**Kick-off: micro electric linear actuator**

Our customer makes flap and latch units for a large manufacturer of vending machines. It needs a small push-pull electric actuator for spaces where a hand-worked linkage won't fit. Its price is reopened every year, and so will ours be. This is a middle-priced product: it has to last, but every piece and every minute of assembly must earn its place. Plan for 50,000 a year. Versions with 75 and 100 mm stroke may follow and should share most of the tooling.

**Performance**
- 12 V DC; 32 N rated and 40 N peak, in push and pull.
- 50 mm stroke; 105 mm between pin centres when closed.
- 30 mm/s running free; a full stroke at 32 N in 3 s or less.
- 10% duty at rated load.
- Holds 32 N with the power off.

**Control**
- The customer has only a reversing switch, good for 1.2 A. Two wires, polarity sets the direction.
- The actuator stops itself within 1 mm of each end of its stroke. No position signal is needed.
- Lead of at least 250 mm, to fit two 0.64 mm square pins at 2.54 mm pitch.

**Mounting**
- Parallel 4 mm pins in forks, with gaps of 8.2 mm at the rear and 6.5 mm at the front.
- The fork cheeks end 3.5 mm from the pin centre on the actuator's side.
- The brackets pivot freely and put no side load on the actuator.

**Size and surroundings**
- At most 22 mm wide and 17 mm high, and at most 5 mm beyond each pin centre.
- At most 55 g with its lead.
- IP54, from -10 to 50 °C.

Processes and suppliers are open.

**Design reasoning**

**What the numbers ask for**

The load is small; the length is the problem. With 105 mm between closed pins and 50 mm of stroke, 55 mm remains for motor, gearing, bearing, nut, rod guide, seal and both eyes. The sizing load is 40 N both ways. A jam matters too, because a motor strong enough for 32 N at speed pushes much harder when stalled.

**One line from pin to pin**

A motor beside the screw would save length. But a 10 mm motor beside a 9 mm rod, with 1 mm tube walls and 1.4 mm housing walls, is already 10 + 9 + 2 + 2.8 = 23.8 mm wide, against 22 allowed. So everything lies on one axis.

From the rear pin, motor and gearbox end just short of 32.7 mm. Then come the bearing holder (3.8), a stop gap (1.2), the nut's guided block (3.9), the stroke (50), another stop gap (1.2), the rod guide (5.4), the cap (2), a sliver of rod (0.6) and 4.2 mm to the front pin: 105 mm.

An N20 gearmotor, 12 x 10 mm, fits this line. Stood on edge, it leaves room for a circuit board at its side. Its 12 mm, 0.1 mm of play above and below and two 1.4 mm walls make the housing 15 mm high. A 16 mm motor would make it 19 mm.

**A screw that holds by itself**

Holding without power rules out a ball screw unless a brake is added, and there is no length for one. I take a rolled stainless Tr4x1 screw. On its 3.5 mm pitch diameter the lead angle is atan(1/(π x 3.5)) = 5.2°, which locks from friction 0.09 upwards. A 2 mm lead would need slower turning, but at a greased friction of 0.1, 32 N would drive it back with 32 x 1.75 x tan 4.4° = 4.3 mN m.

Good grease may bring friction down to 0.05. Then 32 N turns the 1 mm screw back with 32 x 1.75 x tan 2.2° = 2.2 mN m. I therefore order the gearmotor with at least 4 mN m of back-driving drag.

**Motor and gears**

Three stages of 10 to 25 teeth give 2.5³ = 15.6 to 1. A 30,000 rpm motor then turns the screw at 1,920 rpm, or 32 mm/s, before diode, fuse and seal take their share.

With about 4 N of seal drag, rated load asks 36 x 1.75 x tan 11.1° = 12.4 mN m at the screw. At an assumed 75% gear efficiency that is 12.4/(15.6 x 0.75) = 1.06 mN m at the motor, 30% of its 3.5 mN m stall torque. Speed falls to roughly 20 mm/s, so a loaded stroke takes 2.5 s. Stalled, the ram pushes with about 100 N at that friction, and I use that as the jam load. At friction 0.05 it would be about 140 N, so jams must be tested.

**Keeping thrust out of the gearbox**

The gearbox has thin brass plates, so thrust must stop ahead of it. One MR95ZZ ball bearing takes both directions. A brass coupling clamps its inner ring between a collar and a spun rim. Push passes from the outer ring to a rib in the housing. Pull passes through the lip of a moulded holder into the tube, then through bond and pegs to the housing. At 40 N the 0.3 mm rim sees 40/(π x 5 x 0.3) = 8.5 MPa in shear.

The holder sits in the tube's bored mouth, so screw and nut share one datum. The coupling is crimped into the screw's thread for thrust and onto two flats for torque.

**A tube that does four jobs**

The tube guards the screw, stops the nut turning, guides it and carries the limit board. Moulded in one with the housing, its 65.5 mm bore would need draft: even 0.5° widens each side by 65.5 x tan 0.5° = 0.57 mm, far more than the nut's play. Extruded 6063 aluminium has a constant section, and longer strokes only need a longer cut.

The section is a 16 mm round cut to 12 mm, with 1 mm walls. Four rails leave the acetal nut 0.1 mm of play a side and hold the board behind them. The rod is 9 mm anodised aluminium tube with a 6 mm bore, which swallows the screw.

**Stopping without a controller**

A plain reversing switch can't sense a stall, so the limits are inside. Two microswitches would need room in the tube and wires run past the nut. Instead, a gold-plated phosphor bronze wiper on the nut runs on three tracks of an FR4 board. The middle track leads to the motor; the outer two feed it through opposed diodes, one for each direction. A feed track ends 0.7 mm before the end of stroke. After a 0.9 mm gap the wiper reaches a pad that shorts the motor and brakes it. The estimated rest position is within 0.6 mm of the end; hard stops lie 1.2 mm beyond it.

A 0.5 A resettable fuse guards against jams. A jam draws 0.95 A, and such fuses are only sure to trip at about twice their rating. So it can be slow or, above all in the cold, not trip at all, and a thermal link lies in a slot of the board, bedded in adhesive 0.1 mm from the motor's can. At 102 °C it breaks the motor's circuit for good. Red and black wires run from the board through a grommet to a bought 2.54 mm socket, and two short wires feed the motor. No wire moves.

**Keeping water out of a pump**

Each stroke moves π/4 x 9² x 50 = 3.2 cm³ of air. In a sealed body that could draw water past the rod seal, so a membrane covers a 1 mm breathing hole. Whether so small a hole passes that air fast enough isn't shown: the membrane's flow must be worked out, and the hole widened if need be. A 9 x 1 O-ring in a 0.8 mm radial gap is squeezed 20%. Epoxy fills the stepped seam between the housing halves and the tube's socket, and the rubber grommet is squeezed round the wires.

**Processes for 50,000 a year**

- The housing splits at the axis into two PA6-GF30 shells. Each is moulded without side cores, because saddles, socket and half the rear eye all open towards the seam. A deep tub with a lid would need a side core for the tube.
- Cap, front eye and bearing holder are also moulded PA6-GF30. The rod guide is unfilled PA6, which can flex and is kinder to the rod.
- The nut is moulded round a threaded core that is unscrewed afterwards.
- Rod and coupling are turned, and the wiper is stamped.
- Gearmotor, screw, bearing, O-ring, vent, thermal link, socket and cover screws are bought.

**Building and servicing it**

The eye goes into the empty rod, which is crimped on the nut; the wiper follows. Coupling, bearing and holder go on the screw, and the nut runs on from its front. This train slides into the tube from behind, after the rod guide has snapped in. O-ring and cap close the front. The thermal link is soldered to the board with its leads cooled. The board slides in from behind, and the gearmotor is bonded into the coupling and against the link. The finished drive drops into one shell with its grommet, and the other closes with epoxy and four screws. The unit is replaced whole, because the bonds that seal it rule out repair.

**Check against the brief**

- Pin spacing 105 mm and stroke 50 mm: met by layout, though the ram may rest up to 0.6 mm off either end. Stopping within 1 mm: to be tested.
- 32 and 40 N: 40 N and the seal ask 30 x 44/36 = 37% of the motor's stall torque; the full load path is to be tested.
- 30 mm/s free, and 3 s loaded: free speed probably missed, as the seal alone brings 32 mm/s down to 30.9 and leaves 0.35 V for diode, fuse and current limiter; motor or gearing must be made faster. Loaded, about 2.5 s. Both to be tested with the limiter on the board, as it takes some of the voltage.
- 10% duty: winding loss is 0.37² x 11.5 = 1.6 W at rated load; temperature and nut wear to be tested, over a number of strokes that the customer has yet to name.
- Holding 32 N: met by calculation down to friction 0.05, if the gearmotor has its specified drag.
- Supply: met by calculation from rest and in a jam, as the motor's 1.05 A stall current rises to 1.05/0.88 = 1.19 A at -10 °C even without diode and fuse, which lower it, against 1.2 A. Missed if the switch is thrown over at full speed: the motor's own voltage then adds to the supply, and (12 + 11)/11.5 = 2 A flows briefly. A 7.7 ohm resistor would hold it to 1.2 A, but at 0.37 A it takes 2.8 V, and a loaded stroke would last about 4 s. Before release, the board must therefore get an active limiter for both directions. Its circuit, its voltage loss and its place on the board have still to be worked out, and the model doesn't have it; until then, the customer must let the motor stop before reversing.
- Forks: met, with eyes 7.8 and 6.1 mm thick. The cheeks clear the housing by 1 mm, the rod's end by 0.7 mm, and the cap by 1.3 mm when closed. At the rear hard stop only 0.1 mm is left, which tolerances can use up: their sum has to be worked out, and the cap thinned if it's more; to be tested.
- Size: met by the body, at 20 mm wide, 15.1 mm high with the label, and 4.5 mm beyond each pin. The lead leaves rearwards and has to turn aside next to the eye. As drawn, it loops 11 mm behind the pin against 5 allowed: it must bend tighter, or the customer must agree.
- Lead and socket: met, with about 330 mm.
- Mass: estimated at 47 g against 55; to be weighed.
- IP54 and temperature: to be tested.
- Longer strokes: met in principle. Tube, rod, screw and board grow; all moulded pieces stay.
- Cost: not costed.

Four weak spots remain. Fully out, the rod is guided over only 10.5 mm with 56.8 mm from guide to pin, so 1 N of side load puts over 5 N on the nut. The fuse may take minutes to trip on a jam, or not trip at all, and the customer's plain switch can't time out. The thermal link must then open before the motor can burn someone or start a fire. The winding heats faster than the can beside the link, so this must be tested before release, in jams from -10 to 50 °C. If it opens too late, the limiter must also time out a jam. The link doesn't reset: a jam that opens it ends the actuator's life, which the customer has yet to accept. If a front limit fails, the rod guide's small pegs meet up to 140 N on about 4 mm² of tube wall, or 35 MPa, and need their bond's help. And in pull, the bearing holder meets the tube's shoulder on only about 2 mm², or 140/2 = 70 MPa in a jam at friction 0.05, so its bond must share the load; the jam tests must show that it does.

design.py (build123d, millimetres) builds the pieces and their assembly, and ends with product, the parts list, where each made piece names the folder of its shop programs. Its other words: bodies: what moves as one, the first standing still; joins: how the copies of a body hold; joints: a tree, each at 0 in the pose drawn; flexible: thin and springy; couples: gears, screws, belts and cables; cables: drawn only; order: each copy with the way it comes from, and how far; show: about six seconds of the product at work; stands: false if it is held, hung or bolted down; mounted: what a wall, door or bench holds; set: formed after fitting; carries: the load of its use; yearly: how many are made in a year; spec: the ratings, loads, sizes and flows of such a product; lead: screwed in along its way; drives: what moves each axis; tools: tool points with their payload. Part 1 of 2:

FILE: design.py
"""Micro inline linear actuator: 12 V, 32 N, 50 mm stroke, 30 mm/s, 105 mm between the pins when closed."""

import functools
import math

from build123d import *


# ---- Main sizes. x runs along the rod from the rear pin.
PIN_SPACING = 105
STROKE = 50
COAST, OVERRUN = 0.7, 1.2  # each feed track ends so far before its end of the stroke, and the hard stop lies so far past it
PIN_HOLE = 4.1  # free fit on a 4 mm clevis pin
EYE_END = 4.5  # from each pin to its end of the actuator
AXIS_Z = 7.5
RATED_N, PEAK_N, SPEED = 32, 40, 30

# ---- Housing and cover: two half shells that meet at the height of the axis
CASE_REAR, CASE_FRONT = 4.5, 42.5
CASE_HALF = 9.5
BULGE, BULGE_END = 1, 33.3  # room for the board's parts and the wires
CASE_CORNER, CASE_EDGE, CASE_DRAFT = 1, 0.3, 2
WALL = 1.4
ROOM = AXIS_Z - WALL  # from the seam to each floor
RIB, RIB_DRAFT = 1, 0.5
LIP, LIP_HEIGHT, LIP_PLAY = 0.55, 0.7, 0.1  # stepped joint, whose play the adhesive fills
REAR_EYE_W, REAR_EYE_T, REAR_EYE_R = 10, 7.8, 4
SPIGOT_D, SPIGOT_H = 6, 0.8  # sets the two halves of the eye to each other
SCREW_D, SCREW_L = 1.4, 10
SCREW_INSET = 1.8
SCREW_XS = (6.5, 29)
SCREW_YS = (SCREW_INSET - CASE_HALF, CASE_HALF + BULGE - SCREW_INSET)
SCREWS = [(x, y) for x in SCREW_XS for y in SCREW_YS]
RECESS_W, RECESS_DEPTH = 3.4, 1.2
BOSS_D, PILOT_D, PILOT_DEPTH, CLEAR_D = 3.6, 1.15, ROOM, 1.6
SADDLE_Z, SADDLE_GAP = 4.4, 4.4  # motor saddles: their height from the seam and the gap between a pair
CRUSH_W, CRUSH = 0.6, 0.03  # two crush ribs in the socket squeeze the tube by so much a side
LEAD_IN = 0.3  # on rib, pegs, slots and mouths
VENT_AT, VENT_HOLE, VENT_D, VENT_T = (16, -5.2), 1, 4, 0.2  # membrane in the cover, which lets the rod's 3.2 cm3 of air in and out
LABEL_L, LABEL_W, LABEL_R, LABEL_T = 35.5, 15, 2, 0.1

# ---- Tube, cap, guide, rod and front eye
TUBE_D, TUBE_H = 16, 12
TUBE_FRONT = 98.2
TUBE_L, TUBE_WALL = 65.5, 1
TUBE_REAR = TUBE_FRONT - TUBE_L
TUBE_HOLE, TUBE_HOLE_INSET = 3.2, 3.6
KEY_HOLE_INSET = 6.5  # the rear holes, for the shells' pegs
TUBE_PLAY = 0.1  # round the tube in its socket and round the cap's prongs, where adhesive fills it
MOUTH_D, MOUTH_PLAY = 10.8, 0.05  # bored in each end, for the bearing holder and the rod guide
RAIL_Y, RAIL_T, RAIL_Z = 4.6, 0.8, 2.4  # four rails guide the nut and hold the board
BORE_H = TUBE_H - 2 * TUBE_WALL
CAP_T = 2
PIP_D, PIP_H = 0.9, 0.15  # the gate's stub on top of the cap
PRONG_Y, PRONG_Z, PRONG_L = 3.1, 3.6, 4  # the cap's four prongs fill the bore's corners beyond these
ROD_D, ROD_FRONT, ROD_EDGE = 9, 100.8, 0.15
ROD_L, ROD_BORE, ROD_LEAD = 59.2, 6, 0.4
ROD_REAR = ROD_FRONT - ROD_L
SEAL_CORD, GLAND_D, GLAND_L, CAP_BORE = 1, 10.6, 1.3, 9.3  # the O-ring on the rod is squeezed 20% and fills 76% of its gland
GUIDE_D = ROD_D + 0.1  # greased
GUIDE_L = TUBE_FRONT - (ROD_REAR + STROKE + OVERRUN)  # the guide's rear face is the front hard stop
SLIT_W, SLIT_L = 3, 0.7  # the guide's slit behind the O-ring; further back it is as wide as the rails' gap, for the wiper
PEG_CROWN = 0.2
STEM_D, STEM_PITCH, STEM_L, STEM_BORE = 7, 0.75, 12, 4.4  # the front eye's moulded M7 x 0.75 stem
ROD_TAP = STEM_L + 2 * STEM_PITCH
ROD_MOUTH_D, ROD_MOUTH_L = STEM_D + 0.3, 1  # counterbore that clears the stem
STEM_DRAFT = 2 * math.tan(math.radians(0.5))  # of cored bores
PLUG_L, PLUG_PLAY = 7, 0.05  # the nut's plain plug in the rod
NOTCH_AT, NOTCH_L, NOTCH_DEPTH, DENT_DEPTH = 1.5, 2, 0.6, 0.55  # the rod is crimped into two notches of the plug, short of the seal's reach
FRONT_EYE_T, FRONT_EYE_R = 6.1, 12
EYE_SHOULDER = ROD_FRONT - PIN_SPACING
MARK_D, MARK_DEPTH, MARK_AT = 1.7, 0.12, (2.6, 2.1)  # ejector marks

# ---- Ball bearing MR95ZZ, which takes push and pull. Its holder centres it in the tube, so that screw and nut stay in line
BEARING_BORE, BEARING_D, BEARING_W = 5, 9, 3
INNER_RING_D, OUTER_RING_BORE = 6, 7.9
BEARING_X = TUBE_REAR
HOLDER_L, HOLDER_PRESS = 3.8, 0.04  # its front face is the rear hard stop

# ---- Coupling: the screw's journal. Along it from the bearing's rear face
OUTPUT_D, OUTPUT_FLAT, OUTPUT_PLAY = 3, 2.5, 0.04  # the gearmotor's D shaft
DRIVE_L, COUPLING_L = 2.8, 6.6  # where the D hole ends and the screw begins, and its front end
COLLAR_L, BARREL_D, BARREL_BORE = 0.6, 5.6, 4.05
CRIMP_L, CRIMP_D, CRIMP_BORE = 2.4, 5.2, 3.2  # the die closes the barrel to this diameter, and drives its brass down to this bore in the screw's grooves
RIM_BORE, RIM_D, RIM_T = 4.2, 5.7, 0.3  # spun over the inner ring

# ---- Lead screw, a cut length of rolled Tr4x1, and nut. The lead angle is 5.2 degrees
THREAD_D, LEAD, FLANK = 4, 1, 15
CREST_GAP, THREAD_PLAY = 0.1, 0.02  # each groove is so much wider than half the lead: 0.15 on the pitch diameter
SCREW_X, THREAD_L = BEARING_X + DRIVE_L, 63.5
SCREW_FLATS, SCREW_FLATS_L = 3.4, COUPLING_L - DRIVE_L  # two flats key its end in the crimp
NUT_W, NUT_H = 9, 9.7
NUT_CORNER = 0.5  # its long edges are chamfered clear of the radii in the tube's bore
NUT_REAR = BEARING_X + HOLDER_L + OVERRUN
NUT_L = ROD_REAR - NUT_REAR
NUT_POCKET_D, NUT_POCKET_L = BARREL_D + 0.5, COUPLING_L - HOLDER_L + 0.2  # takes the coupling's barrel

# ---- N20 gearmotor, 12 x 10 x 24. It stands on edge, so that a rigid board passes it
MOTOR_X = 22.5  # between motor and gearbox
MOTOR_D, MOTOR_FLATS, MOTOR_L, GEARBOX_L = 12, 10, 15, 9
MOTOR_BOSS_D, MOTOR_BOSS_L, SHAFT_D = 4, 0.7, 1
TERMINAL_Z, TERMINAL_L = 4, 1.2
# Its open gearbox: three stages of 10 to 25 teeth, 15.6 to 1. Places count from the motor's face
MODULE, PINION_TEETH, WHEEL_TEETH, SHIFT, BACKLASH = 0.2, 10, 25, 0.3, 0.05
STAGE = WHEEL_TEETH / PINION_TEETH
CENTRES = MODULE * (PINION_TEETH + WHEEL_TEETH) / 2
PINION_D = MODULE * (PINION_TEETH + 2 + 2 * SHIFT)
ARBOR_ANGLES = (60, 120)  # the two arbors and the axis make an equal-sided triangle
ARBORS = [(CENTRES * math.cos(math.radians(a)), CENTRES * math.sin(math.radians(a))) for a in ARBOR_ANGLES]
PLATE_T, MIDDLE_PLATE = 0.8, 4.8
POST_D, POSTS = 2.4, [(3.3, -4.3), (-3.3, -4.3)]
PIVOT_D, RUN, END_FLOAT = 1, 0.04, 0.1
WHEELS = ((1.2, 2.2), (3.2, 4.4), (5.9, 7.9))  # from and to, for each stage
PINION_SPARE = 0.2  # by which a pinion stands out past its wheel

BOARD_Y, BOARD_T, BOARD_PLAY = 5.5, 0.8, 0.2
BOARD_REAR, BOARD_FRONT = 11, TUBE_FRONT  # it stops on the cap
TAIL_FRONT, TAIL_W, STRIP_W = TUBE_REAR - RIB - 0.3, 10, 5.7
PAD_X, LEAD_PAD_Z, MOTOR_PAD_Z = 13, 1.1, 3.3
LINK_D, LINK_L, LINK_LEAD = 2.5, 6, 2.5  # thermal link, in a slot of the board beside the motor's can
LINK_X, LINK_Y = MOTOR_X - LINK_L / 2, MOTOR_FLATS / 2 + 0.1 + LINK_D / 2  # its middle; adhesive fills the gap to the can
BRAKE_GAP = 0.9  # between a feed track and its brake pad: the fingers break before they make
WIPER_T, WIPER_BASE, WIPER_R, WIPER_RISE, WIPER_TIP_BEND, WIPER_TIP = 0.2, 1.9, 0.4, 8, 40, 0.5
WIPER_PRELOAD = 4  # degrees that the fingers are bent further than they sit: 0.18 N each, 0.36 N on a track
FINGER_W, FINGER_SLIT, TRACK_PITCH = 0.4, 0.25, 1.5  # two fingers run on each of three tracks
PAIR_W = 2 * FINGER_W + FINGER_SLIT
WIPER_W = 2 * TRACK_PITCH + PAIR_W
WIPER_SLOTS = [(k * TRACK_PITCH / 2, TRACK_PITCH - PAIR_W if k % 2 else FINGER_SLIT) for k in range(-2, 3)]  # place and width
WIPER_X = NUT_REAR + 0.1
STUD_D, STUD_HOLE, STUD_HEAD, STUD_HEAD_H, STUD_X, STUD_PITCH = 0.8, 0.9, 1.5, 0.3, 0.95, 2
rise = math.radians(WIPER_RISE)
FINGER_L = (BOARD_Y - NUT_W / 2 - (WIPER_R + WIPER_T) * (2 - math.cos(rise)) + WIPER_R * math.cos(rise)) / math.sin(rise)
CONTACT_X = WIPER_X + WIPER_BASE + (2 * WIPER_R + WIPER_T) * math.sin(rise) + FINGER_L * math.cos(rise)

# ---- Lead, grommet and socket
WIRE_D, WIRE_Y, WIRE_PITCH = 1.3, 6.2, 1.7
MOTOR_WIRE_D = 0.7
GROMMET_OUT, GROMMET_FAR, GROMMET_H = 1.3, 8.6, 6.4
NECK_W, NECK_H, GROMMET_IN = 2.6, 4.4, 0.8  # its notch in the shells, and its inner flange
SQUEEZE = 0.2  # of the rubber between the notch and the wires, which it seals and grips
SOCKET_L, SOCKET_PITCH = 14, 2.54  # 2.54 mm crimp socket for 0.64 mm square pins
SOCKET_AT, SOCKET_ANGLE = (75.4, 41.2), 7
CONTACT_W, CONTACT_START = 1.6, 2

LOW = (Align.CENTER, Align.CENTER, Align.MIN)
DOWN = (0, 0, -1)


def span(x0, x1, y0, y1, mode=Mode.ADD):
    """A rectangle between its four sides, in the sketch that is open."""
    return Polygon((x0, y0), (x1, y0), (x1, y1), (x0, y1), align=None, mode=mode)


def turned(points):
    """A body of revolution about z, from the (diameter, z) corners of its half section."""
    with BuildPart() as body:
        with BuildSketch(Plane.XZ):
            Polygon(*[(d / 2, z) for d, z in points], align=None)
        revolve(axis=Axis.Z)
    return body.part


def flatted(d, across):
    """A circle with a flat above and below."""
    with BuildSketch() as section:
        Circle(d / 2)
        Rectangle(d + 1, across, mode=Mode.INTERSECT)
    return section.sketch


# ---------------------------------------------------------------- housing and cover

def case_outline(inset=0):
    """The shells' outline at the seam, or that of the room inside them."""
    rear, front, near, far = CASE_REAR + inset, CASE_FRONT - inset, inset - CASE_HALF, CASE_HALF - inset
    step = BULGE_END - inset * math.tan(math.radians(22.5))
    with BuildSketch() as outline:
        Polygon((rear, near), (front, near), (front, far), (step + BULGE, far), (step, far + BULGE), (rear, far + BULGE), align=None)
        fillet(outline.vertices(), CASE_CORNER if inset == 0 else 0.7)
    return outline.sketch


@functools.cache
def shell_skin(recessed=False):
    """The solid outside of one shell and its half of the rear eye, above the seam."""
    with BuildPart() as skin:
        extrude(case_outline(), AXIS_Z, taper=CASE_DRAFT)
        fillet(skin.edges().group_by(Axis.Z)[-1], CASE_EDGE)
        with BuildSketch() as eye:
            span(-EYE_END, CASE_REAR + WALL / 2, -REAR_EYE_W / 2, REAR_EYE_W / 2)
            fillet(eye.vertices().group_by(Axis.X)[0], REAR_EYE_R)
        extrude(amount=REAR_EYE_T / 2, taper=1)
        with Locations((0, 0, REAR_EYE_T / 2)):
            Cone(PIN_HOLE / 2, PIN_HOLE / 2 + 0.4, 0.4, mode=Mode.SUBTRACT)
        if recessed:
            # The screw heads lie in notches that are open to the sides
            with BuildSketch(Plane.XY.offset(AXIS_Z - RECESS_DEPTH)):
                for x, y in SCREWS:
                    out = math.copysign(RECESS_W, y)
                    with Locations((x, y)):
                        Circle(RECESS_W / 2)
                    span(x - RECESS_W / 2, x + RECESS_W / 2, *sorted((y, y + out)))
                    if x == SCREW_XS[0]:
                        span(x - RECESS_W, x, *sorted((y - out / 2, y + out)))
            extrude(amount=RECESS_DEPTH, mode=Mode.SUBTRACT)
    return skin.part


def boss_plan(d):
    """The four screw bosses, joined fully to the walls."""
    with BuildSketch() as bosses:
        for x, y in SCREWS:
            out = math.copysign(BOSS_D, y)
            with Locations((x, y)):
                Circle(d / 2)
            span(x - d / 2, x + d / 2, *sorted((y, y + out)))
            if x == SCREW_XS[0]:
                span(x - BOSS_D, x, *sorted((y - math.copysign(d / 2, y), y + out)))
    return bosses.sketch


def room_plan(grown):
    """The room at the seam, between walls and bosses, grown all round."""
    with BuildSketch() as plan:
        add(case_outline(WALL - grown))
        add(boss_plan(BOSS_D - 2 * grown), mode=Mode.SUBTRACT)
    return plan.sketch


def lip_plan(play):
    """The cover's lip, or the housing's rebate. On both sides it runs unbroken from the grommet, inside the screws, to the tube's socket."""
    with BuildSketch() as lip:
        add(room_plan(LIP + play))
        add(room_plan(-2 * play), mode=Mode.SUBTRACT)
        span(CASE_FRONT - WALL - 1 + play, CASE_FRONT, -CASE_HALF, CASE_HALF, Mode.SUBTRACT)
        span(CASE_REAR, SCREW_XS[0] + 1 - play, WIRE_Y - NECK_W / 2 - 0.6 + play, CASE_HALF + BULGE, Mode.SUBTRACT)
    return lip.sketch


@functools.cache
def shell_room(recessed):
    """All that is hollow in one shell: the room less its bosses, ribs, saddles and peg."""
    floor = Plane.XY.offset(ROOM)
    wide = CASE_HALF + 2 * BULGE
    slot = (BOARD_Y - BOARD_PLAY, BOARD_Y + BOARD_T + BOARD_PLAY)
    saddles = (BOARD_REAR - LEAD_IN, MOTOR_X - 0.1)
    with BuildPart() as room:
        extrude(case_outline(WALL), ROOM, taper=CASE_DRAFT)
        fillet(room.edges().group_by(Axis.Z)[-1], 0.4)

        # Screw bosses
        extrude(boss_plan(BOSS_D), ROOM, taper=-RIB_DRAFT, mode=Mode.SUBTRACT)
        if recessed:
            with BuildSketch(floor):
                with Locations(*SCREWS):
                    Circle(RECESS_W / 2 + 0.8)
            extrude(amount=AXIS_Z - RECESS_DEPTH - RIB - ROOM, mode=Mode.SUBTRACT)

        # Two pairs of saddles, in which the motor is bedded
        with BuildSketch(floor):
            for x in saddles:
                span(x - RIB, x, -wide, -SADDLE_GAP / 2)
                span(x - RIB, x, SADDLE_GAP / 2, wide)
        extrude(amount=SADDLE_Z - ROOM, mode=Mode.SUBTRACT)
        with BuildSketch(Plane.YZ.offset(saddles[0] - RIB)):
            add(flatted(2 * ROOM, 2 * ROOM - 0.4))
        extrude(amount=saddles[1] - saddles[0] + RIB)

        # One rib takes the push from the bearing's outer ring, and cradles the tube's end
        with BuildSketch(floor):
            span(TUBE_REAR - RIB, TUBE_REAR + RIB, -wide, wide)
        extrude(amount=ROOM, dir=DOWN, taper=RIB_DRAFT, mode=Mode.SUBTRACT)
        with BuildSketch(Plane.YZ.offset(TUBE_REAR - RIB)):
            Circle(OUTER_RING_BORE / 2)
        extrude(amount=RIB)
        with BuildSketch(Plane.XZ):
            Polygon((TUBE_REAR - LEAD_IN, 0), (TUBE_REAR, 0), (TUBE_REAR, 3 * LEAD_IN), align=None)
        extrude(amount=TUBE_D / 2 - LEAD_IN, both=True)

        # The tube's socket, with a crush rib at each end
        with BuildSketch(Plane.YZ.offset(TUBE_REAR)):
            add(flatted(TUBE_D + 2 * TUBE_PLAY, 2 * ROOM))
        extrude(amount=CASE_FRONT - TUBE_REAR + 1)
        for x in (TUBE_REAR + LEAD_IN, CASE_FRONT - WALL + LEAD_IN):
            with BuildSketch(Plane.YZ.offset(x)):
                Rectangle(2 * wide, 2 * AXIS_Z)
                add(flatted(TUBE_D - 2 * CRUSH, TUBE_H - 2 * CRUSH), mode=Mode.SUBTRACT)
            extrude(amount=CRUSH_W, mode=Mode.SUBTRACT)

        # Tapered slots for the board, in the front saddle and the rib
        for x, mouth, end in ((saddles[1] - RIB, SADDLE_Z, TAIL_W / 2), (TUBE_REAR - RIB, 0, STRIP_W / 2)):
            with BuildSketch(Plane.YZ.offset(x)):
                Polygon((slot[0] - LEAD_IN, mouth), (slot[1] + LEAD_IN, mouth), (slot[1], end + BOARD_PLAY), (slot[0], end + BOARD_PLAY), align=None)
            extrude(amount=RIB)

        # The grommet's notch, and room for its inner flange and the wires
        with BuildSketch(Plane.YZ.offset(CASE_REAR)):
            span(WIRE_Y - NECK_W / 2, WIRE_Y + NECK_W / 2, 0, NECK_H / 2)
        extrude(amount=WALL + 0.2)
        with BuildSketch(Plane.YZ.offset(CASE_REAR + WALL + 0.1)):
            span(WIRE_Y, WIRE_Y + NECK_W / 2 - 0.3, 0, GROMMET_H / 2 + 0.1)
        extrude(amount=BOSS_D / 2 + 1)

        # The peg that keys the tube
        peg, tip = TUBE_HOLE - 2 * TUBE_PLAY, ROOM - TUBE_WALL + 0.05
        with Locations((TUBE_REAR + KEY_HOLE_INSET, 0)):
            add(turned([(0, tip), (peg - 2 * LEAD_IN, tip), (peg, tip + LEAD_IN), (peg, AXIS_Z), (0, AXIS_Z)]), mode=Mode.SUBTRACT)

        # Half of the pin hole
        Cone(PIN_HOLE / 2 + 0.04, PIN_HOLE / 2, REAR_EYE_T / 2 - 0.2, align=LOW)
    return room.part


def make_housing():
    with BuildPart() as housing:
        add(shell_skin())
        add(shell_room(False), mode=Mode.SUBTRACT)
        extrude(lip_plan(LIP_PLAY), LIP_HEIGHT + LIP_PLAY, dir=(0, 0, 1), mode=Mode.SUBTRACT)
        Cylinder(SPIGOT_D / 2 + LIP_PLAY, SPIGOT_H + 0.1, align=LOW, mode=Mode.SUBTRACT)
        with Locations(*SCREWS):
            Cone(PILOT_D / 2 + 0.02, PILOT_D / 2 - 0.02, PILOT_DEPTH, align=LOW, mode=Mode.SUBTRACT)
    return housing.part


def make_cover():
    with BuildPart() as cover:
        add(shell_skin(recessed=True))
        add(shell_room(True), mode=Mode.SUBTRACT)
        extrude(lip_plan(0), LIP_HEIGHT, dir=DOWN)
        add(turned([(PIN_HOLE + 0.08, 0), (PIN_HOLE + 0.1, -SPIGOT_H), (SPIGOT_D - 0.6, -SPIGOT_H), (SPIGOT_D, 0.3 - SPIGOT_H), (SPIGOT_D, 0)]))
        with Locations(*SCREWS):
            Cone(CLEAR_D / 2 + 0.04, CLEAR_D / 2 - 0.03, AXIS_Z, align=LOW, mode=Mode.SUBTRACT)
        with Locations((*VENT_AT, ROOM)):
            Cylinder(VENT_HOLE / 2, WALL, align=LOW, mode=Mode.SUBTRACT)
        mirror(about=Plane.XY, mode=Mode.REPLACE)
    return cover.part


def make_label():
    with BuildPart() as label:
        with BuildSketch():
            RectangleRounded(LABEL_L, LABEL_W, LABEL_R)
        extrude(amount=LABEL_T)
    return label.part


def make_grommet():
    """Along z from the housing's rear face, about the middle of the two wires; its neck is drawn free, before the shells squeeze it."""
    near = REAR_EYE_W / 2 - WIRE_Y
    with BuildPart() as grommet:
        with BuildSketch() as flange:
            span(near, GROMMET_FAR - WIRE_Y, -GROMMET_H / 2, GROMMET_H / 2)
            fillet(flange.vertices(), 0.5)
        extrude(amount=-GROMMET_OUT)
        chamfer(grommet.edges().group_by(Axis.Z)[0], 0.3)
        with BuildSketch():
            Rectangle(WIRE_D + (NECK_W - WIRE_D) / (1 - SQUEEZE), 2 * WIRE_D + (NECK_H - 2 * WIRE_D) / (1 - SQUEEZE))
        extrude(amount=WALL + 0.1)
        with BuildSketch(Plane.XY.offset(WALL + 0.1)):
            span(-NECK_W / 2, NECK_W / 2 - 0.3, -GROMMET_H / 2, GROMMET_H / 2)
        extrude(amount=GROMMET_IN)
        with GridLocations(0, WIRE_PITCH, 1, 2):
            Cylinder(WIRE_D / 2, 10, mode=Mode.SUBTRACT)
    return grommet.part


# ---------------------------------------------------------------- tube, cap, guide, rod and front eye

def tube_section():
    with BuildSketch() as section:
        add(flatted(TUBE_D, TUBE_H))
        fillet(section.vertices(), 0.5)
        with BuildSketch(mode=Mode.PRIVATE) as bore:
            add(flatted(TUBE_D - 2 * TUBE_WALL, BORE_H))
            with GridLocations(2 * RAIL_Y + RAIL_T, 2 * RAIL_Z + BORE_H, 2, 2):
                Rectangle(RAIL_T, BORE_H, mode=Mode.SUBTRACT)
            fillet([corner for corner in bore.vertices() if abs(corner.Y) > 1], 0.3)
        add(bore.sketch, mode=Mode.SUBTRACT)
    return section.sketch


def mouth(depth):
    """A bore in the tube's end at z = 0, with its lead-in."""
    return turned([(0, 0), (MOUTH_D + LEAD_IN, 0), (MOUTH_D, LEAD_IN / 2), (MOUTH_D, depth), (0, depth)])


def make_tube():
    """Along z from its rear end; the same on both sides."""
    with BuildPart() as tube:
        extrude(tube_section(), TUBE_L)
        add(mouth(HOLDER_L), mode=Mode.SUBTRACT)
        with Locations(Plane((0, 0, TUBE_L), z_dir=DOWN)):
            add(mouth(GUIDE_L + 0.1), mode=Mode.SUBTRACT)
        with BuildSketch(Plane.XZ):
            with Locations((0, KEY_HOLE_INSET), (0, TUBE_L - TUBE_HOLE_INSET)):
                Circle(TUBE_HOLE / 2)
        extrude(amount=TUBE_H, both=True, mode=Mode.SUBTRACT)
    return tube.part


def cap_bore():
    """The O-ring's gland, which the guide closes from behind, and the rod's hole."""
    return turned([(0, 0), (GLAND_D + LEAD_IN, 0), (GLAND_D, LEAD_IN / 2), (GLAND_D, GLAND_L), (CAP_BORE, GLAND_L), (CAP_BORE, CAP_T), (0, CAP_T)])


def make_front_cap():
    """Along z from the tube's end. Four prongs are bonded in the corners of the bore, outside the guide."""
    with BuildPart() as cap:
        with BuildSketch() as flange:
            add(flatted(TUBE_D, TUBE_H))
            fillet(flange.vertices(), 0.5)
        extrude(amount=CAP_T, taper=1)
        fillet(cap.edges().group_by(Axis.Z)[-1], 0.3)
        with BuildSketch():
            RectangleRounded(2 * RAIL_Y - TUBE_PLAY, BORE_H - TUBE_PLAY, 0.3)
            Circle((GLAND_D + LEAD_IN) / 2, mode=Mode.SUBTRACT)
            Rectangle(2 * PRONG_Y, TUBE_H, mode=Mode.SUBTRACT)
            Rectangle(TUBE_D, 2 * PRONG_Z, mode=Mode.SUBTRACT)
        extrude(amount=PRONG_L, dir=DOWN, taper=0.5)
        with Locations(Plane((0, TUBE_H / 2 - PIP_H, PIP_D / 2), z_dir=(0, 1, 0))):
            Box(PIP_D, PIP_D, 2 * PIP_H, align=LOW)
        add(cap_bore(), mode=Mode.SUBTRACT)
    return cap.part


def guide_core():
    """The guide's bore and its slit, which lies on the board's side."""
    with BuildPart() as core:
        add(turned([(0, -GUIDE_L), (GUIDE_D + STEM_DRAFT * GUIDE_L + LEAD_IN, -GUIDE_L), (GUIDE_D + STEM_DRAFT * GUIDE_L, LEAD_IN - GUIDE_L), (GUIDE_D, 0), (0, 0)]))
        with BuildSketch():
            Polygon((0, -SLIT_W / 2), (TUBE_H / 2, -SLIT_W / 2), (TUBE_H / 2, SLIT_W / 2), (0, SLIT_W / 2), align=None)
        extrude(amount=-SLIT_L)
        with BuildSketch(Plane.XY.offset(-SLIT_L)):
            span(0, TUBE_H / 2, -RAIL_Z, RAIL_Z)
        extrude(amount=SLIT_L - GUIDE_L, taper=-0.5)
    return core.part


def make_rod_guide():
    """A slit sleeve behind z = 0. It is pinched to go in, its two pegs spring out flush into the tube's holes, and the rod then locks them there."""
    peg, top = TUBE_HOLE - MOUTH_PLAY, TUBE_H / 2
    with BuildPart() as guide:
        with Locations((0, 0, -GUIDE_L)):
            Cylinder((MOUTH_D - MOUTH_PLAY) / 2, GUIDE_L, align=LOW)
        with Locations(*[Plane((0, 0, -TUBE_HOLE_INSET), z_dir=(0, side, 0)) for side in (1, -1)]):
            add(turned([(0, 0), (peg, 0), (peg, top - PEG_CROWN), (peg - 2 * PEG_CROWN, top), (0, top)]))
        add(guide_core(), mode=Mode.SUBTRACT)
    return guide.part


def segments(d, depth):
    """What two flats of that depth take off a round of diameter d, above and below, where the rod is crimped."""
    with BuildPart() as pair:
        with BuildSketch(Plane.XY.offset(NOTCH_AT)):
            Circle(d / 2)
            Rectangle(d, d - 2 * depth, mode=Mode.SUBTRACT)
        extrude(amount=NOTCH_L)
    return pair.part


def make_rod(crimped=True):
    """Along z from its rear end, which takes the nut's plug; the front end is tapped for the eye."""
    core, plug = STEM_D - STEM_PITCH, PLUG_L + 0.5
    rear = [(ROD_BORE, plug), (STEM_D, plug), (STEM_D, LEAD_IN), (STEM_D + 2 * LEAD_IN, 0), (ROD_D - 2 * ROD_EDGE, 0), (ROD_D, ROD_EDGE)]
    front = [(ROD_D, ROD_LEAD), (ROD_D - 2 * ROD_EDGE, 0), (ROD_MOUTH_D + 2 * ROD_EDGE, 0), (ROD_MOUTH_D, ROD_EDGE), (ROD_MOUTH_D, ROD_MOUTH_L), (STEM_D, ROD_MOUTH_L),
             (STEM_D, ROD_TAP), (core, ROD_TAP), (core, ROD_TAP + 2), (ROD_BORE, ROD_TAP + 2)]
    with BuildPart() as rod:
        add(turned(rear + [(d, ROD_L - z) for d, z in front]))
        if crimped:
            add(segments(STEM_D, NOTCH_DEPTH))
            add(segments(ROD_D, DENT_DEPTH), mode=Mode.SUBTRACT)
    return rod.part


def eye_core():
    """The hollow of the front eye's stem, which takes the screw's tip when the rod is in."""
    wide = STEM_BORE + STEM_DRAFT * STEM_L
    return Plane.YZ.offset(EYE_SHOULDER) * turned([(0, -STEM_L), (wide + 2 * LEAD_IN, -STEM_L), (wide, LEAD_IN - STEM_L), (STEM_BORE, 0), (0, 0)])


def make_front_eye():
    """About the front pin, x along the rod."""
    with BuildPart() as eye:
        with BuildSketch(Plane.YZ.offset(EYE_SHOULDER)):
            add(flatted(ROD_D, FRONT_EYE_T))
        extrude(amount=EYE_END - EYE_SHOULDER)
        with BuildSketch():
            with Locations((EYE_END - FRONT_EYE_R, 0)):
                Circle(FRONT_EYE_R)
        extrude(amount=ROD_D / 2, both=True, taper=1, mode=Mode.INTERSECT)
        with Locations(Plane.YZ.offset(EYE_SHOULDER)):
            add(turned([(0, -STEM_L), (STEM_D - 0.9, -STEM_L), (STEM_D, 0.45 - STEM_L), (STEM_D, 0), (0, 0)]))
        add(eye_core(), mode=Mode.SUBTRACT)
        half = [(0, FRONT_EYE_T / 2), (PIN_HOLE + 0.4, FRONT_EYE_T / 2), (PIN_HOLE + 0.1, FRONT_EYE_T / 2 - 0.15)]
        add(turned([*half, (PIN_HOLE, 0), *[(d, -z) for d, z in reversed(half)]]), mode=Mode.SUBTRACT)
        with Locations((*MARK_AT, FRONT_EYE_T / 2), (-MARK_AT[0], -MARK_AT[1], FRONT_EYE_T / 2)):
            Cylinder(MARK_D / 2, 2 * MARK_DEPTH, mode=Mode.SUBTRACT)
    return eye.part


# ---------------------------------------------------------------- bearing holder, coupling, lead screw and nut

def holder_bore():
    seat = BEARING_D - HOLDER_PRESS
    return turned([(0, 0), (seat + LEAD_IN, 0), (seat, LEAD_IN), (seat, BEARING_W), (OUTER_RING_BORE, BEARING_W), (OUTER_RING_BORE, HOLDER_L), (0, HOLDER_L)])


def make_bearing_holder():
    """A cup in the tube's rear mouth. Its lip takes the pull from the outer ring to the mouth's shoulder."""
    with BuildPart() as holder:
        Cylinder((MOUTH_D - MOUTH_PLAY) / 2, HOLDER_L, align=LOW)
        add(holder_bore(), mode=Mode.SUBTRACT)
    return holder.part


def d_section(play=0):
    """The gearmotor's shaft, its flat toward +x."""
    with BuildSketch() as section:
        Circle((OUTPUT_D + play) / 2)
        span(OUTPUT_FLAT - (OUTPUT_D - play) / 2, OUTPUT_D, -OUTPUT_D, OUTPUT_D, Mode.SUBTRACT)
    return section.sketch


RIM_L = RIM_T * (RIM_D ** 2 - RIM_BORE ** 2) / (BEARING_BORE ** 2 - RIM_BORE ** 2)  # before it is spun over


def make_coupling(formed=True):
    """Along z from the bearing's rear face. The inner ring lies between its collar and its rim, and its barrel is crimped on the screw."""
    collar = BEARING_W + COLLAR_L
    rim = [(RIM_BORE, -RIM_T), (RIM_D, -RIM_T), (RIM_D, 0), (BEARING_BORE, 0)] if formed else [(RIM_BORE, -RIM_L), (BEARING_BORE - 0.3, -RIM_L), (BEARING_BORE, LEAD_IN - RIM_L)]
    waist = lambda d, crimped: [(d, COUPLING_L - CRIMP_L - LEAD_IN), (crimped, COUPLING_L - CRIMP_L), (crimped, COUPLING_L)] if formed else [(d, COUPLING_L)]
    with BuildPart() as coupling:
        add(turned([(0, 0), (RIM_BORE, 0), *rim, (BEARING_BORE, BEARING_W), (INNER_RING_D, BEARING_W), (INNER_RING_D, collar), (BARREL_D, collar),
                    *waist(BARREL_D, CRIMP_D), *reversed(waist(BARREL_BORE, CRIMP_BORE)), (BARREL_BORE, DRIVE_L), (0, DRIVE_L)]))
        if formed:
            # The crimp takes the form of the screw's end: its thread holds push and pull, its flats the torque
            with Locations((0, 0, DRIVE_L)):
                add(make_lead_screw(COUPLING_L), mode=Mode.SUBTRACT)
        extrude(d_section(OUTPUT_PLAY), DRIVE_L, dir=(0, 0, 1), mode=Mode.SUBTRACT)
    return coupling.part


SCREW_ROOT = THREAD_D - LEAD - 2 * CREST_GAP
NUT_BORE, NUT_ROOT = THREAD_D - LEAD, THREAD_D + 2 * CREST_GAP


def groove_width(d, inside=False):
    """The width of the screw's groove, or the nut's, at diameter d."""
    beyond = (d - THREAD_D + LEAD / 2) * math.tan(math.radians(FLANK))
    return LEAD / 2 + THREAD_PLAY + (-beyond if inside else beyond)


@functools.cache
def groove_turn(inside):
    """One turn, from z = 0 on the x axis."""
    root, mouth = (NUT_ROOT, NUT_BORE - 0.2) if inside else (SCREW_ROOT, THREAD_D + 0.2)
    with BuildPart() as groove:
        with BuildLine() as path:
            Helix(LEAD, LEAD, (THREAD_D - LEAD / 2) / 2)
        with BuildSketch(Plane.XZ):
            Polygon(*[(d / 2, side * groove_width(d, inside) / 2) for d, side in ((root, -1), (mouth, -1), (mouth, 1), (root, 1))], align=None)
        sweep(path=path.line, is_frenet=True)
    return groove.part


def make_lead_screw(length=THREAD_L):
    """Along z from the end that stops in the coupling; both ends are chamfered."""
    tip, chamfered = SCREW_ROOT + 0.2, 0.4
    with BuildPart() as screw:
        add(turned([(0, 0), (tip, 0), (THREAD_D, chamfered), (THREAD_D, length - chamfered), (tip, length), (0, length)]))
        with Locations(*[(0, 0, z) for z in range(-LEAD, math.ceil(length) + 1, LEAD)]):
            add(groove_turn(False), mode=Mode.SUBTRACT)
        with BuildSketch():
            Circle(THREAD_D)
            Rectangle(2 * THREAD_D + 1, SCREW_FLATS, mode=Mode.SUBTRACT)
        extrude(amount=SCREW_FLATS_L, mode=Mode.SUBTRACT)
    return screw.part


def nut_pocket():
    return turned([(0, 0), (NUT_POCKET_D + 0.1, 0), (NUT_POCKET_D, NUT_POCKET_L - 0.2), (NUT_POCKET_D - 0.4, NUT_POCKET_L), (0, NUT_POCKET_L)])


def make_nut(threaded=True, staked=True):
    """Along z from its rear face: a block that runs between the tube's flats and rails, and the plug. The wiper lies on its +x side."""
    end, plug = NUT_L + PLUG_L, STEM_D - PLUG_PLAY
    studs = [(NUT_W / 2, y, WIPER_X - NUT_REAR + STUD_X) for y in (-STUD_PITCH / 2, STUD_PITCH / 2)]
    with BuildPart() as nut:
        with BuildSketch(Plane.YZ) as side:
            span(-NUT_H / 2, NUT_H / 2, 0, NUT_L)
            chamfer(side.vertices(), 0.3)
        extrude(amount=NUT_W / 2, both=True, taper=0.5)
        with BuildSketch():
            with GridLocations(NUT_W, NUT_H, 2, 2):
                RegularPolygon(NUT_CORNER, 4)
        extrude(amount=NUT_L, mode=Mode.SUBTRACT)
        add(turned([(0, NUT_L - 0.5), (plug, NUT_L - 0.5), (plug, end - 0.5), (plug - 0.6, end), (0, end)]))
        with Locations((0, 0, NUT_L)):
            add(segments(STEM_D, NOTCH_DEPTH), mode=Mode.SUBTRACT)
        add(nut_pocket(), mode=Mode.SUBTRACT)
        if threaded:
            # The thread is countersunk at both ends, and its grooves face the screw's crests
            sink = NUT_ROOT + 0.2
            add(turned([(0, NUT_POCKET_L), (sink, NUT_POCKET_L), (NUT_BORE, NUT_POCKET_L + LEAD), (NUT_BORE, end - LEAD), (sink, end), (0, end)]), mode=Mode.SUBTRACT)
            phase = (SCREW_X + LEAD / 2 - NUT_REAR) % LEAD
            with Locations(*[(0, 0, phase + z) for z in range(math.floor(NUT_POCKET_L) - 2 * LEAD, math.ceil(end) + 1, LEAD)]):
                add(groove_turn(True), mode=Mode.SUBTRACT)
        with Locations(*[Plane(at, z_dir=(1, 0, 0)) for at in studs]):
            if staked:
                add(turned([(0, 0), (STUD_D, 0), (STUD_D, WIPER_T), (STUD_HEAD, WIPER_T), (STUD_HEAD, WIPER_T + STUD_HEAD_H), (0, WIPER_T + STUD_HEAD_H)]))
            else:
                Cylinder(STUD_D / 2, WIPER_T + STUD_HEAD_H * (STUD_HEAD / STUD_D) ** 2, align=LOW)
    return nut.part


def make_wiper():
    """Its base lies on z = 0; three pairs of fingers rise along x and are crowned where they touch the board."""
    with BuildPart() as wiper:
        with BuildSketch(Plane.XZ):
            with BuildLine():
                # Underside, then upper side
                sides = []
                for lift in (0, WIPER_T):
                    base = Line((0, lift), (WIPER_BASE, lift))
                    root = JernArc(base @ 1, base % 1, WIPER_R + WIPER_T - lift, WIPER_RISE)
                    finger = PolarLine(root @ 1, FINGER_L, WIPER_RISE)
                    crown = JernArc(finger @ 1, finger % 1, WIPER_R + lift, -WIPER_TIP_BEND)
                    sides.append((base @ 0, PolarLine(crown @ 1, WIPER_TIP, WIPER_RISE - WIPER_TIP_BEND) @ 1))
                for lower, upper in zip(*sides):
                    Line(lower, upper)
            make_face()
        extrude(amount=WIPER_W / 2, both=True)
        with BuildSketch():
            for y, width in WIPER_SLOTS:
                with Locations((WIPER_BASE - 0.1 + FINGER_L, y)):
                    SlotOverall(2 * FINGER_L, width)
            with Locations((STUD_X, -STUD_PITCH / 2), (STUD_X, STUD_PITCH / 2)):
                Circle(STUD_HOLE / 2)
        extrude(amount=2, mode=Mode.SUBTRACT)
    return wiper.part


def make_limit_board():
    """x from its rear edge; the contact tracks lie on z = 0, the parts on top of the tail."""
    with BuildPart() as board:
        with BuildSketch() as outline:
            span(0, TAIL_FRONT - BOARD_REAR, -TAIL_W / 2, TAIL_W / 2)
            span(0, BOARD_FRONT - BOARD_REAR, -STRIP_W / 2, STRIP_W / 2)
            fillet(outline.vertices(), 0.5)
            with Locations((LINK_X - BOARD_REAR, 0)):
                RectangleRounded(LINK_L + 2 * BOARD_PLAY, LINK_D + 2 * BOARD_PLAY, 0.5, mode=Mode.SUBTRACT)
        extrude(amount=BOARD_T)
    return board.part


# ---------------------------------------------------------------- bought parts

def gear_outline(teeth, shift, backlash):
    """Involute teeth of 20 degrees, one of them on the x axis."""
    pressure = math.radians(20)
    pitch = MODULE * teeth / 2
    base, tip = pitch * math.cos(pressure), pitch + MODULE * (1 + shift)
    root = tip - 2.25 * MODULE
    involute = lambda angle: math.tan(angle) - angle
    thick = MODULE * (math.pi / 2 + 2 * shift * math.tan(pressure)) - backlash
    half = lambda r: thick / (2 * pitch) + involute(pressure) - involute(math.acos(min(base / r, 1)))
    at = lambda r, angle: (r * math.cos(angle), r * math.sin(angle))
    flank = (base, (base + tip) / 2, tip)
    with BuildSketch() as outline:
        with BuildLine():
            for tooth in range(teeth):
                middle, following = 2 * math.pi * tooth / teeth, 2 * math.pi * (tooth + 1) / teeth
                for side in (-1, 1):
                    Line(at(root, middle + side * half(root)), at(base, middle + side * half(base)))
                    ThreePointArc(*[at(r, middle + side * half(r)) for r in flank])
                Line(at(tip, middle - half(tip)), at(tip, middle + half(tip)))
                Line(at(root, middle + half(root)), at(root, following - half(root)))
        make_face()
    return outline.sketch


def pinion(stage, start=None):
    """The pinion of a stage, its first tooth on the x axis."""
    start, end = start or WHEELS[stage][0] - PINION_SPARE, WHEELS[stage][1] + PINION_SPARE
    with BuildPart() as teeth:
        extrude(Plane.XY.offset(start) * gear_outline(PINION_TEETH, SHIFT, 0), end - start)
    return teeth.part


def wheel(stage, turn):
    """The wheel of a stage, with a gap toward a pinion that lies opposite that angle."""
    start, end = WHEELS[stage]
    with BuildPart() as teeth:
        extrude(Pos(0, 0, start) * Rot(0, 0, turn + 180 + 180 / WHEEL_TEETH) * gear_outline(WHEEL_TEETH, -SHIFT, BACKLASH), end - start)
    return teeth.part


MESHES = (ARBOR_ANGLES[0], 180, ARBOR_ANGLES[1] + 180)  # from each pinion toward its wheel


def make_motor():
    """Can, magnets and end cap, behind its front face at z = 0."""
    with BuildPart() as motor:
        with BuildSketch():
            add(flatted(MOTOR_D, MOTOR_FLATS), rotation=90)
        extrude(amount=-MOTOR_L)
        fillet(motor.edges().group_by(Axis.Z)[-1], 0.3)
        Cylinder(MOTOR_BOSS_D / 2, MOTOR_BOSS_L, align=LOW)
        with Locations((0, 0, -MOTOR_L - 1)):
            Cylinder(2.5, 1, align=LOW)
        with Locations((0, TERMINAL_Z, -MOTOR_L - TERMINAL_L), (0, -TERMINAL_Z, -MOTOR_L - TERMINAL_L)):
            Box(0.3, 1.5, TERMINAL_L, align=LOW)
        add(turned([(0, -15.4), (SHAFT_D + RUN, -15.4), (SHAFT_D + RUN, -13.6), (7.8, -13.6), (7.8, -2.2), (SHAFT_D + RUN, -2.2), (SHAFT_D + RUN, 1), (0, 1)]), mode=Mode.SUBTRACT)
    return motor.part


def make_motor_rotor():
    """Shaft, commutator, three-pole armature and pinion."""
    with BuildPart() as rotor:
        add(turned([(0, -15.2), (SHAFT_D, -15.2), (SHAFT_D, -13.5), (2.4, -13.5), (2.4, -11), (7.4, -11), (7.4, -3), (2, -3), (2, -2.3), (SHAFT_D, -2.3),
                    (SHAFT_D, WHEELS[0][1]), (0, WHEELS[0][1])]))
        with Locations((0, 0, -7)):
            with PolarLocations(3.5, 3):
                Box(2, 1, 8, mode=Mode.SUBTRACT)
        add(pinion(0))
    return rotor.part


def make_gearbox():
    """Three brass plates on two posts, with the output's bush."""
    plates = [(0, [(MOTOR_BOSS_D, (0, 0)), *[(PIVOT_D + RUN, at) for at in ARBORS]]),
              (MIDDLE_PLATE, [(2 * PIVOT_D + RUN, (0, 0)), (PIVOT_D + RUN, ARBORS[0]), (PINION_D + 0.4, ARBORS[1])]),
              (GEARBOX_L - PLATE_T, [(PIVOT_D + RUN, ARBORS[1])])]
    with BuildPart() as gearbox:
        for z, holes in plates:
            with BuildSketch(Plane.XY.offset(z)):
                RectangleRounded(MOTOR_FLATS, MOTOR_D, 1)
                for d, at in holes:
                    with Locations(at):
                        Circle(d / 2, mode=Mode.SUBTRACT)
            extrude(amount=PLATE_T)
        with Locations(*POSTS):
            Cylinder(POST_D / 2, GEARBOX_L, align=LOW)
        with Locations((0, 0, GEARBOX_L - PLATE_T)):
            Cylinder(MOTOR_BOSS_D / 2, PLATE_T + MOTOR_BOSS_L, align=LOW)
            Cylinder((OUTPUT_D + RUN) / 2, PLATE_T + MOTOR_BOSS_L, align=LOW, mode=Mode.SUBTRACT)
    return gearbox.part


def arbor(stage, plate):
    """A wheel and the next stage's pinion, between the motor's plate and the plate at that place."""
    shank = PIVOT_D + 0.4
    with BuildPart() as cluster:
        add(turned([(0, END_FLOAT), (PIVOT_D, END_FLOAT), (PIVOT_D, PLATE_T + END_FLOAT), (shank, PLATE_T + END_FLOAT), (shank, plate - END_FLOAT),
                    (PIVOT_D, plate - END_FLOAT), (PIVOT_D, plate + PLATE_T), (0, plate + PLATE_T)]))
        add(wheel(stage, MESHES[stage] - MESHES[stage + 1]))
        add(pinion(stage + 1, WHEELS[stage][1]))
    return cluster.part


def make_first_arbor():
    return arbor(0, MIDDLE_PLATE)


def make_second_arbor():
    return arbor(1, GEARBOX_L - PLATE_T)


def make_output_shaft():
    """The last wheel and the D shaft, which is ordered short."""
    shoulder, flat, tip = MIDDLE_PLATE + PLATE_T + END_FLOAT, GEARBOX_L + MOTOR_BOSS_L, SCREW_X - MOTOR_X
    with BuildPart() as shaft:
        add(turned([(0, MIDDLE_PLATE), (2 * PIVOT_D, MIDDLE_PLATE), (2 * PIVOT_D, shoulder), (OUTPUT_D + 1, shoulder), (OUTPUT_D + 1, GEARBOX_L - PLATE_T - END_FLOAT),
                    (OUTPUT_D, GEARBOX_L - PLATE_T - END_FLOAT), (OUTPUT_D, flat), (0, flat)]))
        extrude(Plane.XY.offset(flat) * d_section(), tip - flat, dir=(0, 0, 1))
        chamfer(shaft.edges().group_by(Axis.Z)[-1], LEAD_IN)
        add(wheel(2, MESHES[2]))
    return shaft.part


def make_cover_screw():
    """A cross-recessed pan head on z = 0, its shank toward -z."""
    head, height, point = 2.66, 1.16, 1.12
    with BuildPart() as screw:
        add(turned([(0, -SCREW_L), (SCREW_D / 4, -SCREW_L), (SCREW_D, point - SCREW_L), (SCREW_D, 0), (head, 0), (head, 0.55 * height), (0.7 * head, height), (0, height)]))
        with Locations((0, 0, height)):
            Box(0.55 * head, 0.13 * head, height, mode=Mode.SUBTRACT)
            Box(0.13 * head, 0.55 * head, height, mode=Mode.SUBTRACT)
    return screw.part


def make_rod_seal():
    """Drawn free, before its gland squeezes it."""
    with BuildPart() as seal:
        Torus((ROD_D + SEAL_CORD) / 2, SEAL_CORD / 2)
    return seal.part


def make_vent():
    with BuildPart() as vent:
        Cylinder(VENT_D / 2, VENT_T, align=LOW)
    return vent.part


def make_thermal_link():
    """Along z about its middle; its leads are pressed flat and lie on the board."""
    with BuildPart() as link:
        Cylinder(LINK_D / 2, LINK_L)
        with Locations((BOARD_Y + BOARD_T - LINK_Y, 0, 0)):
            Box(0.2, 0.8, LINK_L + 2 * LINK_LEAD, align=(Align.MIN, Align.CENTER, Align.CENTER))
    return link.part


def make_bearing_inner_ring():
    with BuildPart() as ring:
        add(turned([(BEARING_BORE, 0), (INNER_RING_D, 0), (INNER_RING_D, BEARING_W), (BEARING_BORE, BEARING_W)]))
    return ring.part


def make_bearing_outer_ring():
    """With its balls and shields."""
    inside = INNER_RING_D + 0.08
    with BuildPart() as ring:
        add(turned([(inside, 0.3), (OUTER_RING_BORE, 0.3), (OUTER_RING_BORE, 0), (BEARING_D, 0), (BEARING_D, BEARING_W), (OUTER_RING_BORE, BEARING_W),
                    (OUTER_RING_BORE, BEARING_W - 0.3), (inside, BEARING_W - 0.3)]))
    return ring.part


def make_socket():
    """Two ways, one above the other; the wires enter at x = 0, and the latches lie on the +y side."""
    ways = [(0, SOCKET_PITCH / 2), (0, 1.5 * SOCKET_PITCH)]
    with BuildPart() as socket:
        Box(SOCKET_L, SOCKET_PITCH, 2 * SOCKET_PITCH, align=(Align.MIN, Align.CENTER, Align.MIN))
        with BuildSketch(Plane.YZ):
            with Locations(*ways):
                Rectangle(CONTACT_W + 0.1, CONTACT_W + 0.1)
        extrude(amount=SOCKET_L - 1, mode=Mode.SUBTRACT)
        with BuildSketch(Plane.YZ.offset(SOCKET_L)):
            with Locations(*ways):
                Rectangle(1, 1)
        extrude(amount=-1, mode=Mode.SUBTRACT)
        with BuildSketch():
            span(4.8, 10.2, SOCKET_PITCH / 2 - 0.15, SOCKET_PITCH)
            span(8.6, 10.2, SOCKET_PITCH / 2 - 0.35, SOCKET_PITCH)
        extrude(amount=2 * SOCKET_PITCH, mode=Mode.SUBTRACT)
        with BuildSketch(Plane.XZ):
            with Locations(*ways):
                span(4.8, 10.2, -CONTACT_W / 2, CONTACT_W / 2)
                span(4.8, 8.6, -0.5, 0.5, Mode.SUBTRACT)
        extrude(amount=-SOCKET_PITCH, mode=Mode.SUBTRACT)
    return socket.part


def make_socket_contact():
    """Crimp barrel and spring box, along x."""
    length = SOCKET_L - 1 - CONTACT_START
    with BuildPart() as contact:
        with BuildSketch(Plane.YZ):
            Circle(CONTACT_W / 2)
        extrude(amount=length / 2)
        with BuildSketch(Plane.YZ):
            Circle(WIRE_D / 2)
        extrude(amount=2, mode=Mode.SUBTRACT)
        with BuildSketch(Plane.YZ.offset(length / 2)):
            Rectangle(CONTACT_W, CONTACT_W)
            Rectangle(0.7, 0.7, mode=Mode.SUBTRACT)
        extrude(amount=length / 2)
    return contact.part


# ---------------------------------------------------------------- places

def along(x, at=(0, 0), turn=0):
    """A piece's z along the rod at x, its x toward the board, so far off the axis and so far turned."""
    return Plane((x, at[0], AXIS_Z + at[1]), x_dir=(0, 1, 0), z_dir=(1, 0, 0)).location * Rot(0, 0, turn)


def beside(x, y):
    """A piece's x along the rod, its z toward the board's side."""
    return Plane((x, y, AXIS_Z), x_dir=(1, 0, 0), z_dir=(0, 1, 0)).location

SEAM = Pos(0, 0, AXIS_Z)
SOCKET_PLACE = Pos(*SOCKET_AT, 0) * Rot(0, 0, SOCKET_ANGLE)

if __name__ == "__main__":
    cover_screw, contact = make_cover_screw(), make_socket_contact()
    assembly = Compound(children=[
        SEAM * make_housing(),  # Housing-1
        SEAM * make_cover(),  # Cover-1
        *[Pos(x, y, RECESS_DEPTH) * Rot(180, 0, 0) * cover_screw for x, y in SCREWS],  # Cover screw
        Pos((CASE_REAR + CASE_FRONT) / 2, 0, 2 * AXIS_Z) * make_label(),  # Label-1
        Pos(*VENT_AT, WALL) * make_vent(),  # Vent-1
        along(CASE_REAR, (WIRE_Y, 0)) * make_grommet(),  # Grommet-1
        along(TUBE_REAR) * make_tube(),  # Tube-1
        along(TUBE_FRONT) * make_front_cap(),  # Front cap-1
        along(TUBE_FRONT) * make_rod_guide(),  # Rod guide-1
        along(TUBE_FRONT + GLAND_L / 2) * make_rod_seal(),  # Rod seal-1
        along(ROD_REAR) * make_rod(),  # Rod-1
        Pos(PIN_SPACING, 0, AXIS_Z) * make_front_eye(),  # Front eye-1
        along(NUT_REAR) * make_nut(),  # Nut-1
        beside(WIPER_X, NUT_W / 2) * make_wiper(),  # Wiper-1
        beside(BOARD_REAR, BOARD_Y) * make_limit_board(),  # Limit board-1
        along(LINK_X, (LINK_Y, 0)) * make_thermal_link(),  # Thermal link-1
        along(SCREW_X) * make_lead_screw(),  # Lead screw-1
        along(BEARING_X) * make_coupling(),  # Coupling-1
        along(BEARING_X) * make_bearing_inner_ring(),  # Bearing inner ring-1
        along(BEARING_X) * make_bearing_outer_ring(),  # Bearing outer ring-1
        along(BEARING_X) * make_bearing_holder(),  # Bearing holder-1
        along(MOTOR_X) * make_motor(),  # Motor-1
        along(MOTOR_X) * make_gearbox(),  # Gearbox-1
        along(MOTOR_X, turn=MESHES[0]) * make_motor_rotor(),  # Motor rotor-1
        along(MOTOR_X, ARBORS[0], MESHES[1]) * make_first_arbor(),  # First arbor-1
        along(MOTOR_X, ARBORS[1], MESHES[2]) * make_second_arbor(),  # Second arbor-1
        along(MOTOR_X) * make_output_shaft(),  # Output shaft-1
        SOCKET_PLACE * make_socket(),  # Socket-1
        *[SOCKET_PLACE * Pos(CONTACT_START, 0, way * SOCKET_PITCH) * contact for way in (0.5, 1.5)],  # Socket contact
    ])


# ---------------------------------------------------------------- wires

LEAD_PATH = [(-1.3, 17, -15), (11.9, 16.8, -5), (31.3, 18.2, -10), (41.1, 17.9, -15), (49.2, 16.4, -20), (58.9, 13.9, -15), (67.8, 12.8, 15), (83.2, 14.2, 40),
             (90.7, 17.1, 45), (96, 21.7, 35), (98, 26.9, 10), (96.2, 32.6, -15), (91.8, 35.9, -40), (85.5, 37.1, -50), (78.9, 35.8, -50), (70.5, 31.7, -50),
             (59, 26.2, -55), (47.5, 23, -65), (34.5, 20.8, -55), (11.8, 19.3, -20), (3.6, 20.2, 15), (-2.9, 22.8, 20), (-5.6, 26.7, 10), (-3.5, 30.3, -10),
             (1.4, 32.2, -25), (12.8, 34.2, -25), (26, 35.5, -25), (42.5, 37.8, -20), (60.7, 39.8, -10)]
RED_LOOP = [(-2.6, 6.5, 8.3), (-7.4, 6.6, 7.6), (-10.4, 8.6, 5.8), (-9.4, 12, 3.2), (-5.6, 14.9, 1.6)]
BLACK_LOOP = [(-2.6, 5.8, 6.6), (-6.6, 5.4, 6), (-9.4, 8, 4.8), (-8.1, 12.3, 4.2), (-5.4, 15.3, 3)]


def lead_wire(side, loop):
    """side: 1 for red, -1 for black."""
    floor = []
    for k, (x, y, lean) in enumerate(LEAD_PATH):
        way = (Vector(LEAD_PATH[min(k + 1, len(LEAD_PATH) - 1)][:2]) - Vector(LEAD_PATH[max(k - 1, 0)][:2])).normalized()
        out, up = side * WIRE_D / 2 * math.sin(math.radians(lean)), WIRE_D / 2 * (1 + (1 - side) * math.cos(math.radians(lean)))
        floor.append(Vector(x - way.Y * out, y + way.X * out, up))
    on_board, hole = BOARD_Y + BOARD_T + WIRE_D / 2, AXIS_Z + side * WIRE_PITCH / 2
    inside = [Vector(x, on_board, AXIS_Z + side * LEAD_PAD_Z) for x in (PAD_X, BOARD_REAR)]
    inside += [Vector(x, WIRE_Y, hole) for x in (CASE_REAR + WALL + GROMMET_IN, CASE_REAR - GROMMET_OUT)]
    socket = [(SOCKET_PLACE * Pos(x, 0, SOCKET_PITCH * (1 - side / 2))).position for x in (0, CONTACT_START + 1.9)]
    free = [inside[-1], *map(Vector, loop), *floor, socket[0]]
    ways = [((c - b).normalized() + (b - a).normalized()).normalized() for a, b, c in zip(free, free[1:], free[2:])]
    ways = [Vector(-1, 0, 0)] * len(inside) + ways + [(socket[1] - socket[0]).normalized()] * 2
    return [["frame", list(point), list(way)] for point, way in zip(inside + free[1:-1] + socket, ways)]


def motor_wire(side):
    """From its pad round the board's rear edge to a terminal of the motor."""
    on_board, behind, bend = BOARD_Y + BOARD_T + MOTOR_WIRE_D / 2, MOTOR_X - MOTOR_L - TERMINAL_L / 2, 2.4
    pad, terminal = AXIS_Z + side * MOTOR_PAD_Z, AXIS_Z + side * TERMINAL_Z
    return [["frame", [PAD_X, on_board, pad], [-1, 0, 0]], ["frame", [behind + bend, on_board, terminal], [-1, 0, 0]],
            ["frame", [behind, on_board - bend, terminal], [0, -1, 0]], ["frame", [behind, 0.15, terminal], [0, -1, 0]]]


def thread(male, d, pitch, start, end):
    return {"male": male, "d": d, "pitch": pitch, "from": list(start), "to": list(end)}


def hinge(name, at=(0, 0)):
    return {"name": name, "type": "hinge", "on": "frame", "moves": name, "at": [MOTOR_X, at[0], AXIS_Z + at[1]], "axis": [1, 0, 0]}


def put(copies, way=None, travel=0):
    return {"put": copies, **({"from": way, "travel": travel} if way else {})}


FRONT, REAR, ABOVE, BELOW = [1, 0, 0], [-1, 0, 0], [0, 0, 1], [0, 0, -1]
MOTOR = ("N20 gearmotor 12 V 5 W with open metal gearbox 15.6:1 and 3 mm D shaft; carbon brushes, rare-earth magnets, "
         "motor 30000 rpm, stall 3.5 mN m and 1.05 A; output 1920 rpm, back-drive torque 4 mN m or more")
GEARMOTOR = ["Motor-1", "Gearbox-1", "Motor rotor-1", "First arbor-1", "Second arbor-1", "Output shaft-1"]
BEARING = "ball bearing MR95ZZ 5x9x3"
SOCKET = "two-way crimp socket 2.54 mm 3 A with contacts"

product = {
    "name": "Micro electric linear actuator, 12 V, 32 N, 50 mm stroke",
    "yearly": 50000,
    "pieces": {
        "Housing": {"folder": "housing", "material": "PA6-GF30", "finish": "#1f1e22 plastic"},
        "Cover": {"folder": "cover", "material": "PA6-GF30", "finish": "#1f1e22 plastic"},
        "Label": {"folder": "label", "material": "PET", "finish": "#e6dfe2 plastic"},
        "Grommet": {"folder": "grommet", "material": "rubber EPDM", "finish": "black rubber"},
        "Tube": {"folder": "tube", "material": "aluminium 6063-T6", "finish": "anodised aluminium"},
        "Front cap": {"folder": "front_cap", "material": "PA6-GF30", "finish": "#1f1e22 plastic"},
        "Rod guide": {"folder": "rod_guide", "material": "PA6", "finish": "#1f1e22 plastic"},
        "Rod": {"folder": "rod", "material": "aluminium 6063-T6", "finish": "anodised aluminium", "set": True,
                "threads": [thread(False, STEM_D, STEM_PITCH, (0, 0, ROD_L - ROD_MOUTH_L), (0, 0, ROD_L - ROD_TAP))]},
        "Front eye": {"folder": "front_eye", "material": "PA6-GF30", "finish": "#1f1e22 plastic",
                      "threads": [thread(True, STEM_D, STEM_PITCH, (EYE_SHOULDER - ROD_MOUTH_L, 0, 0), (EYE_SHOULDER - STEM_L, 0, 0))]},
        "Nut": {"folder": "nut", "material": "acetal (POM)", "finish": "#1f1e22 plastic", "set": True},
        "Wiper": {"folder": "wiper", "material": "phosphor bronze", "finish": "gold", "flexible": True},
        "Limit board": {"folder": "limit_board", "material": "FR4"},
        "Coupling": {"folder": "coupling", "material": "brass C260", "finish": "brass", "set": True},
        "Bearing holder": {"folder": "bearing_holder", "material": "PA6-GF30", "finish": "#1f1e22 plastic"},
        "Lead screw": {"bought": f"rolled trapezoidal lead screw Tr{THREAD_D}x{LEAD}, right hand, cut to {THREAD_L}, two flats on one end", "material": "stainless steel 304",
                       "finish": "stainless steel", "grams": 4.6},
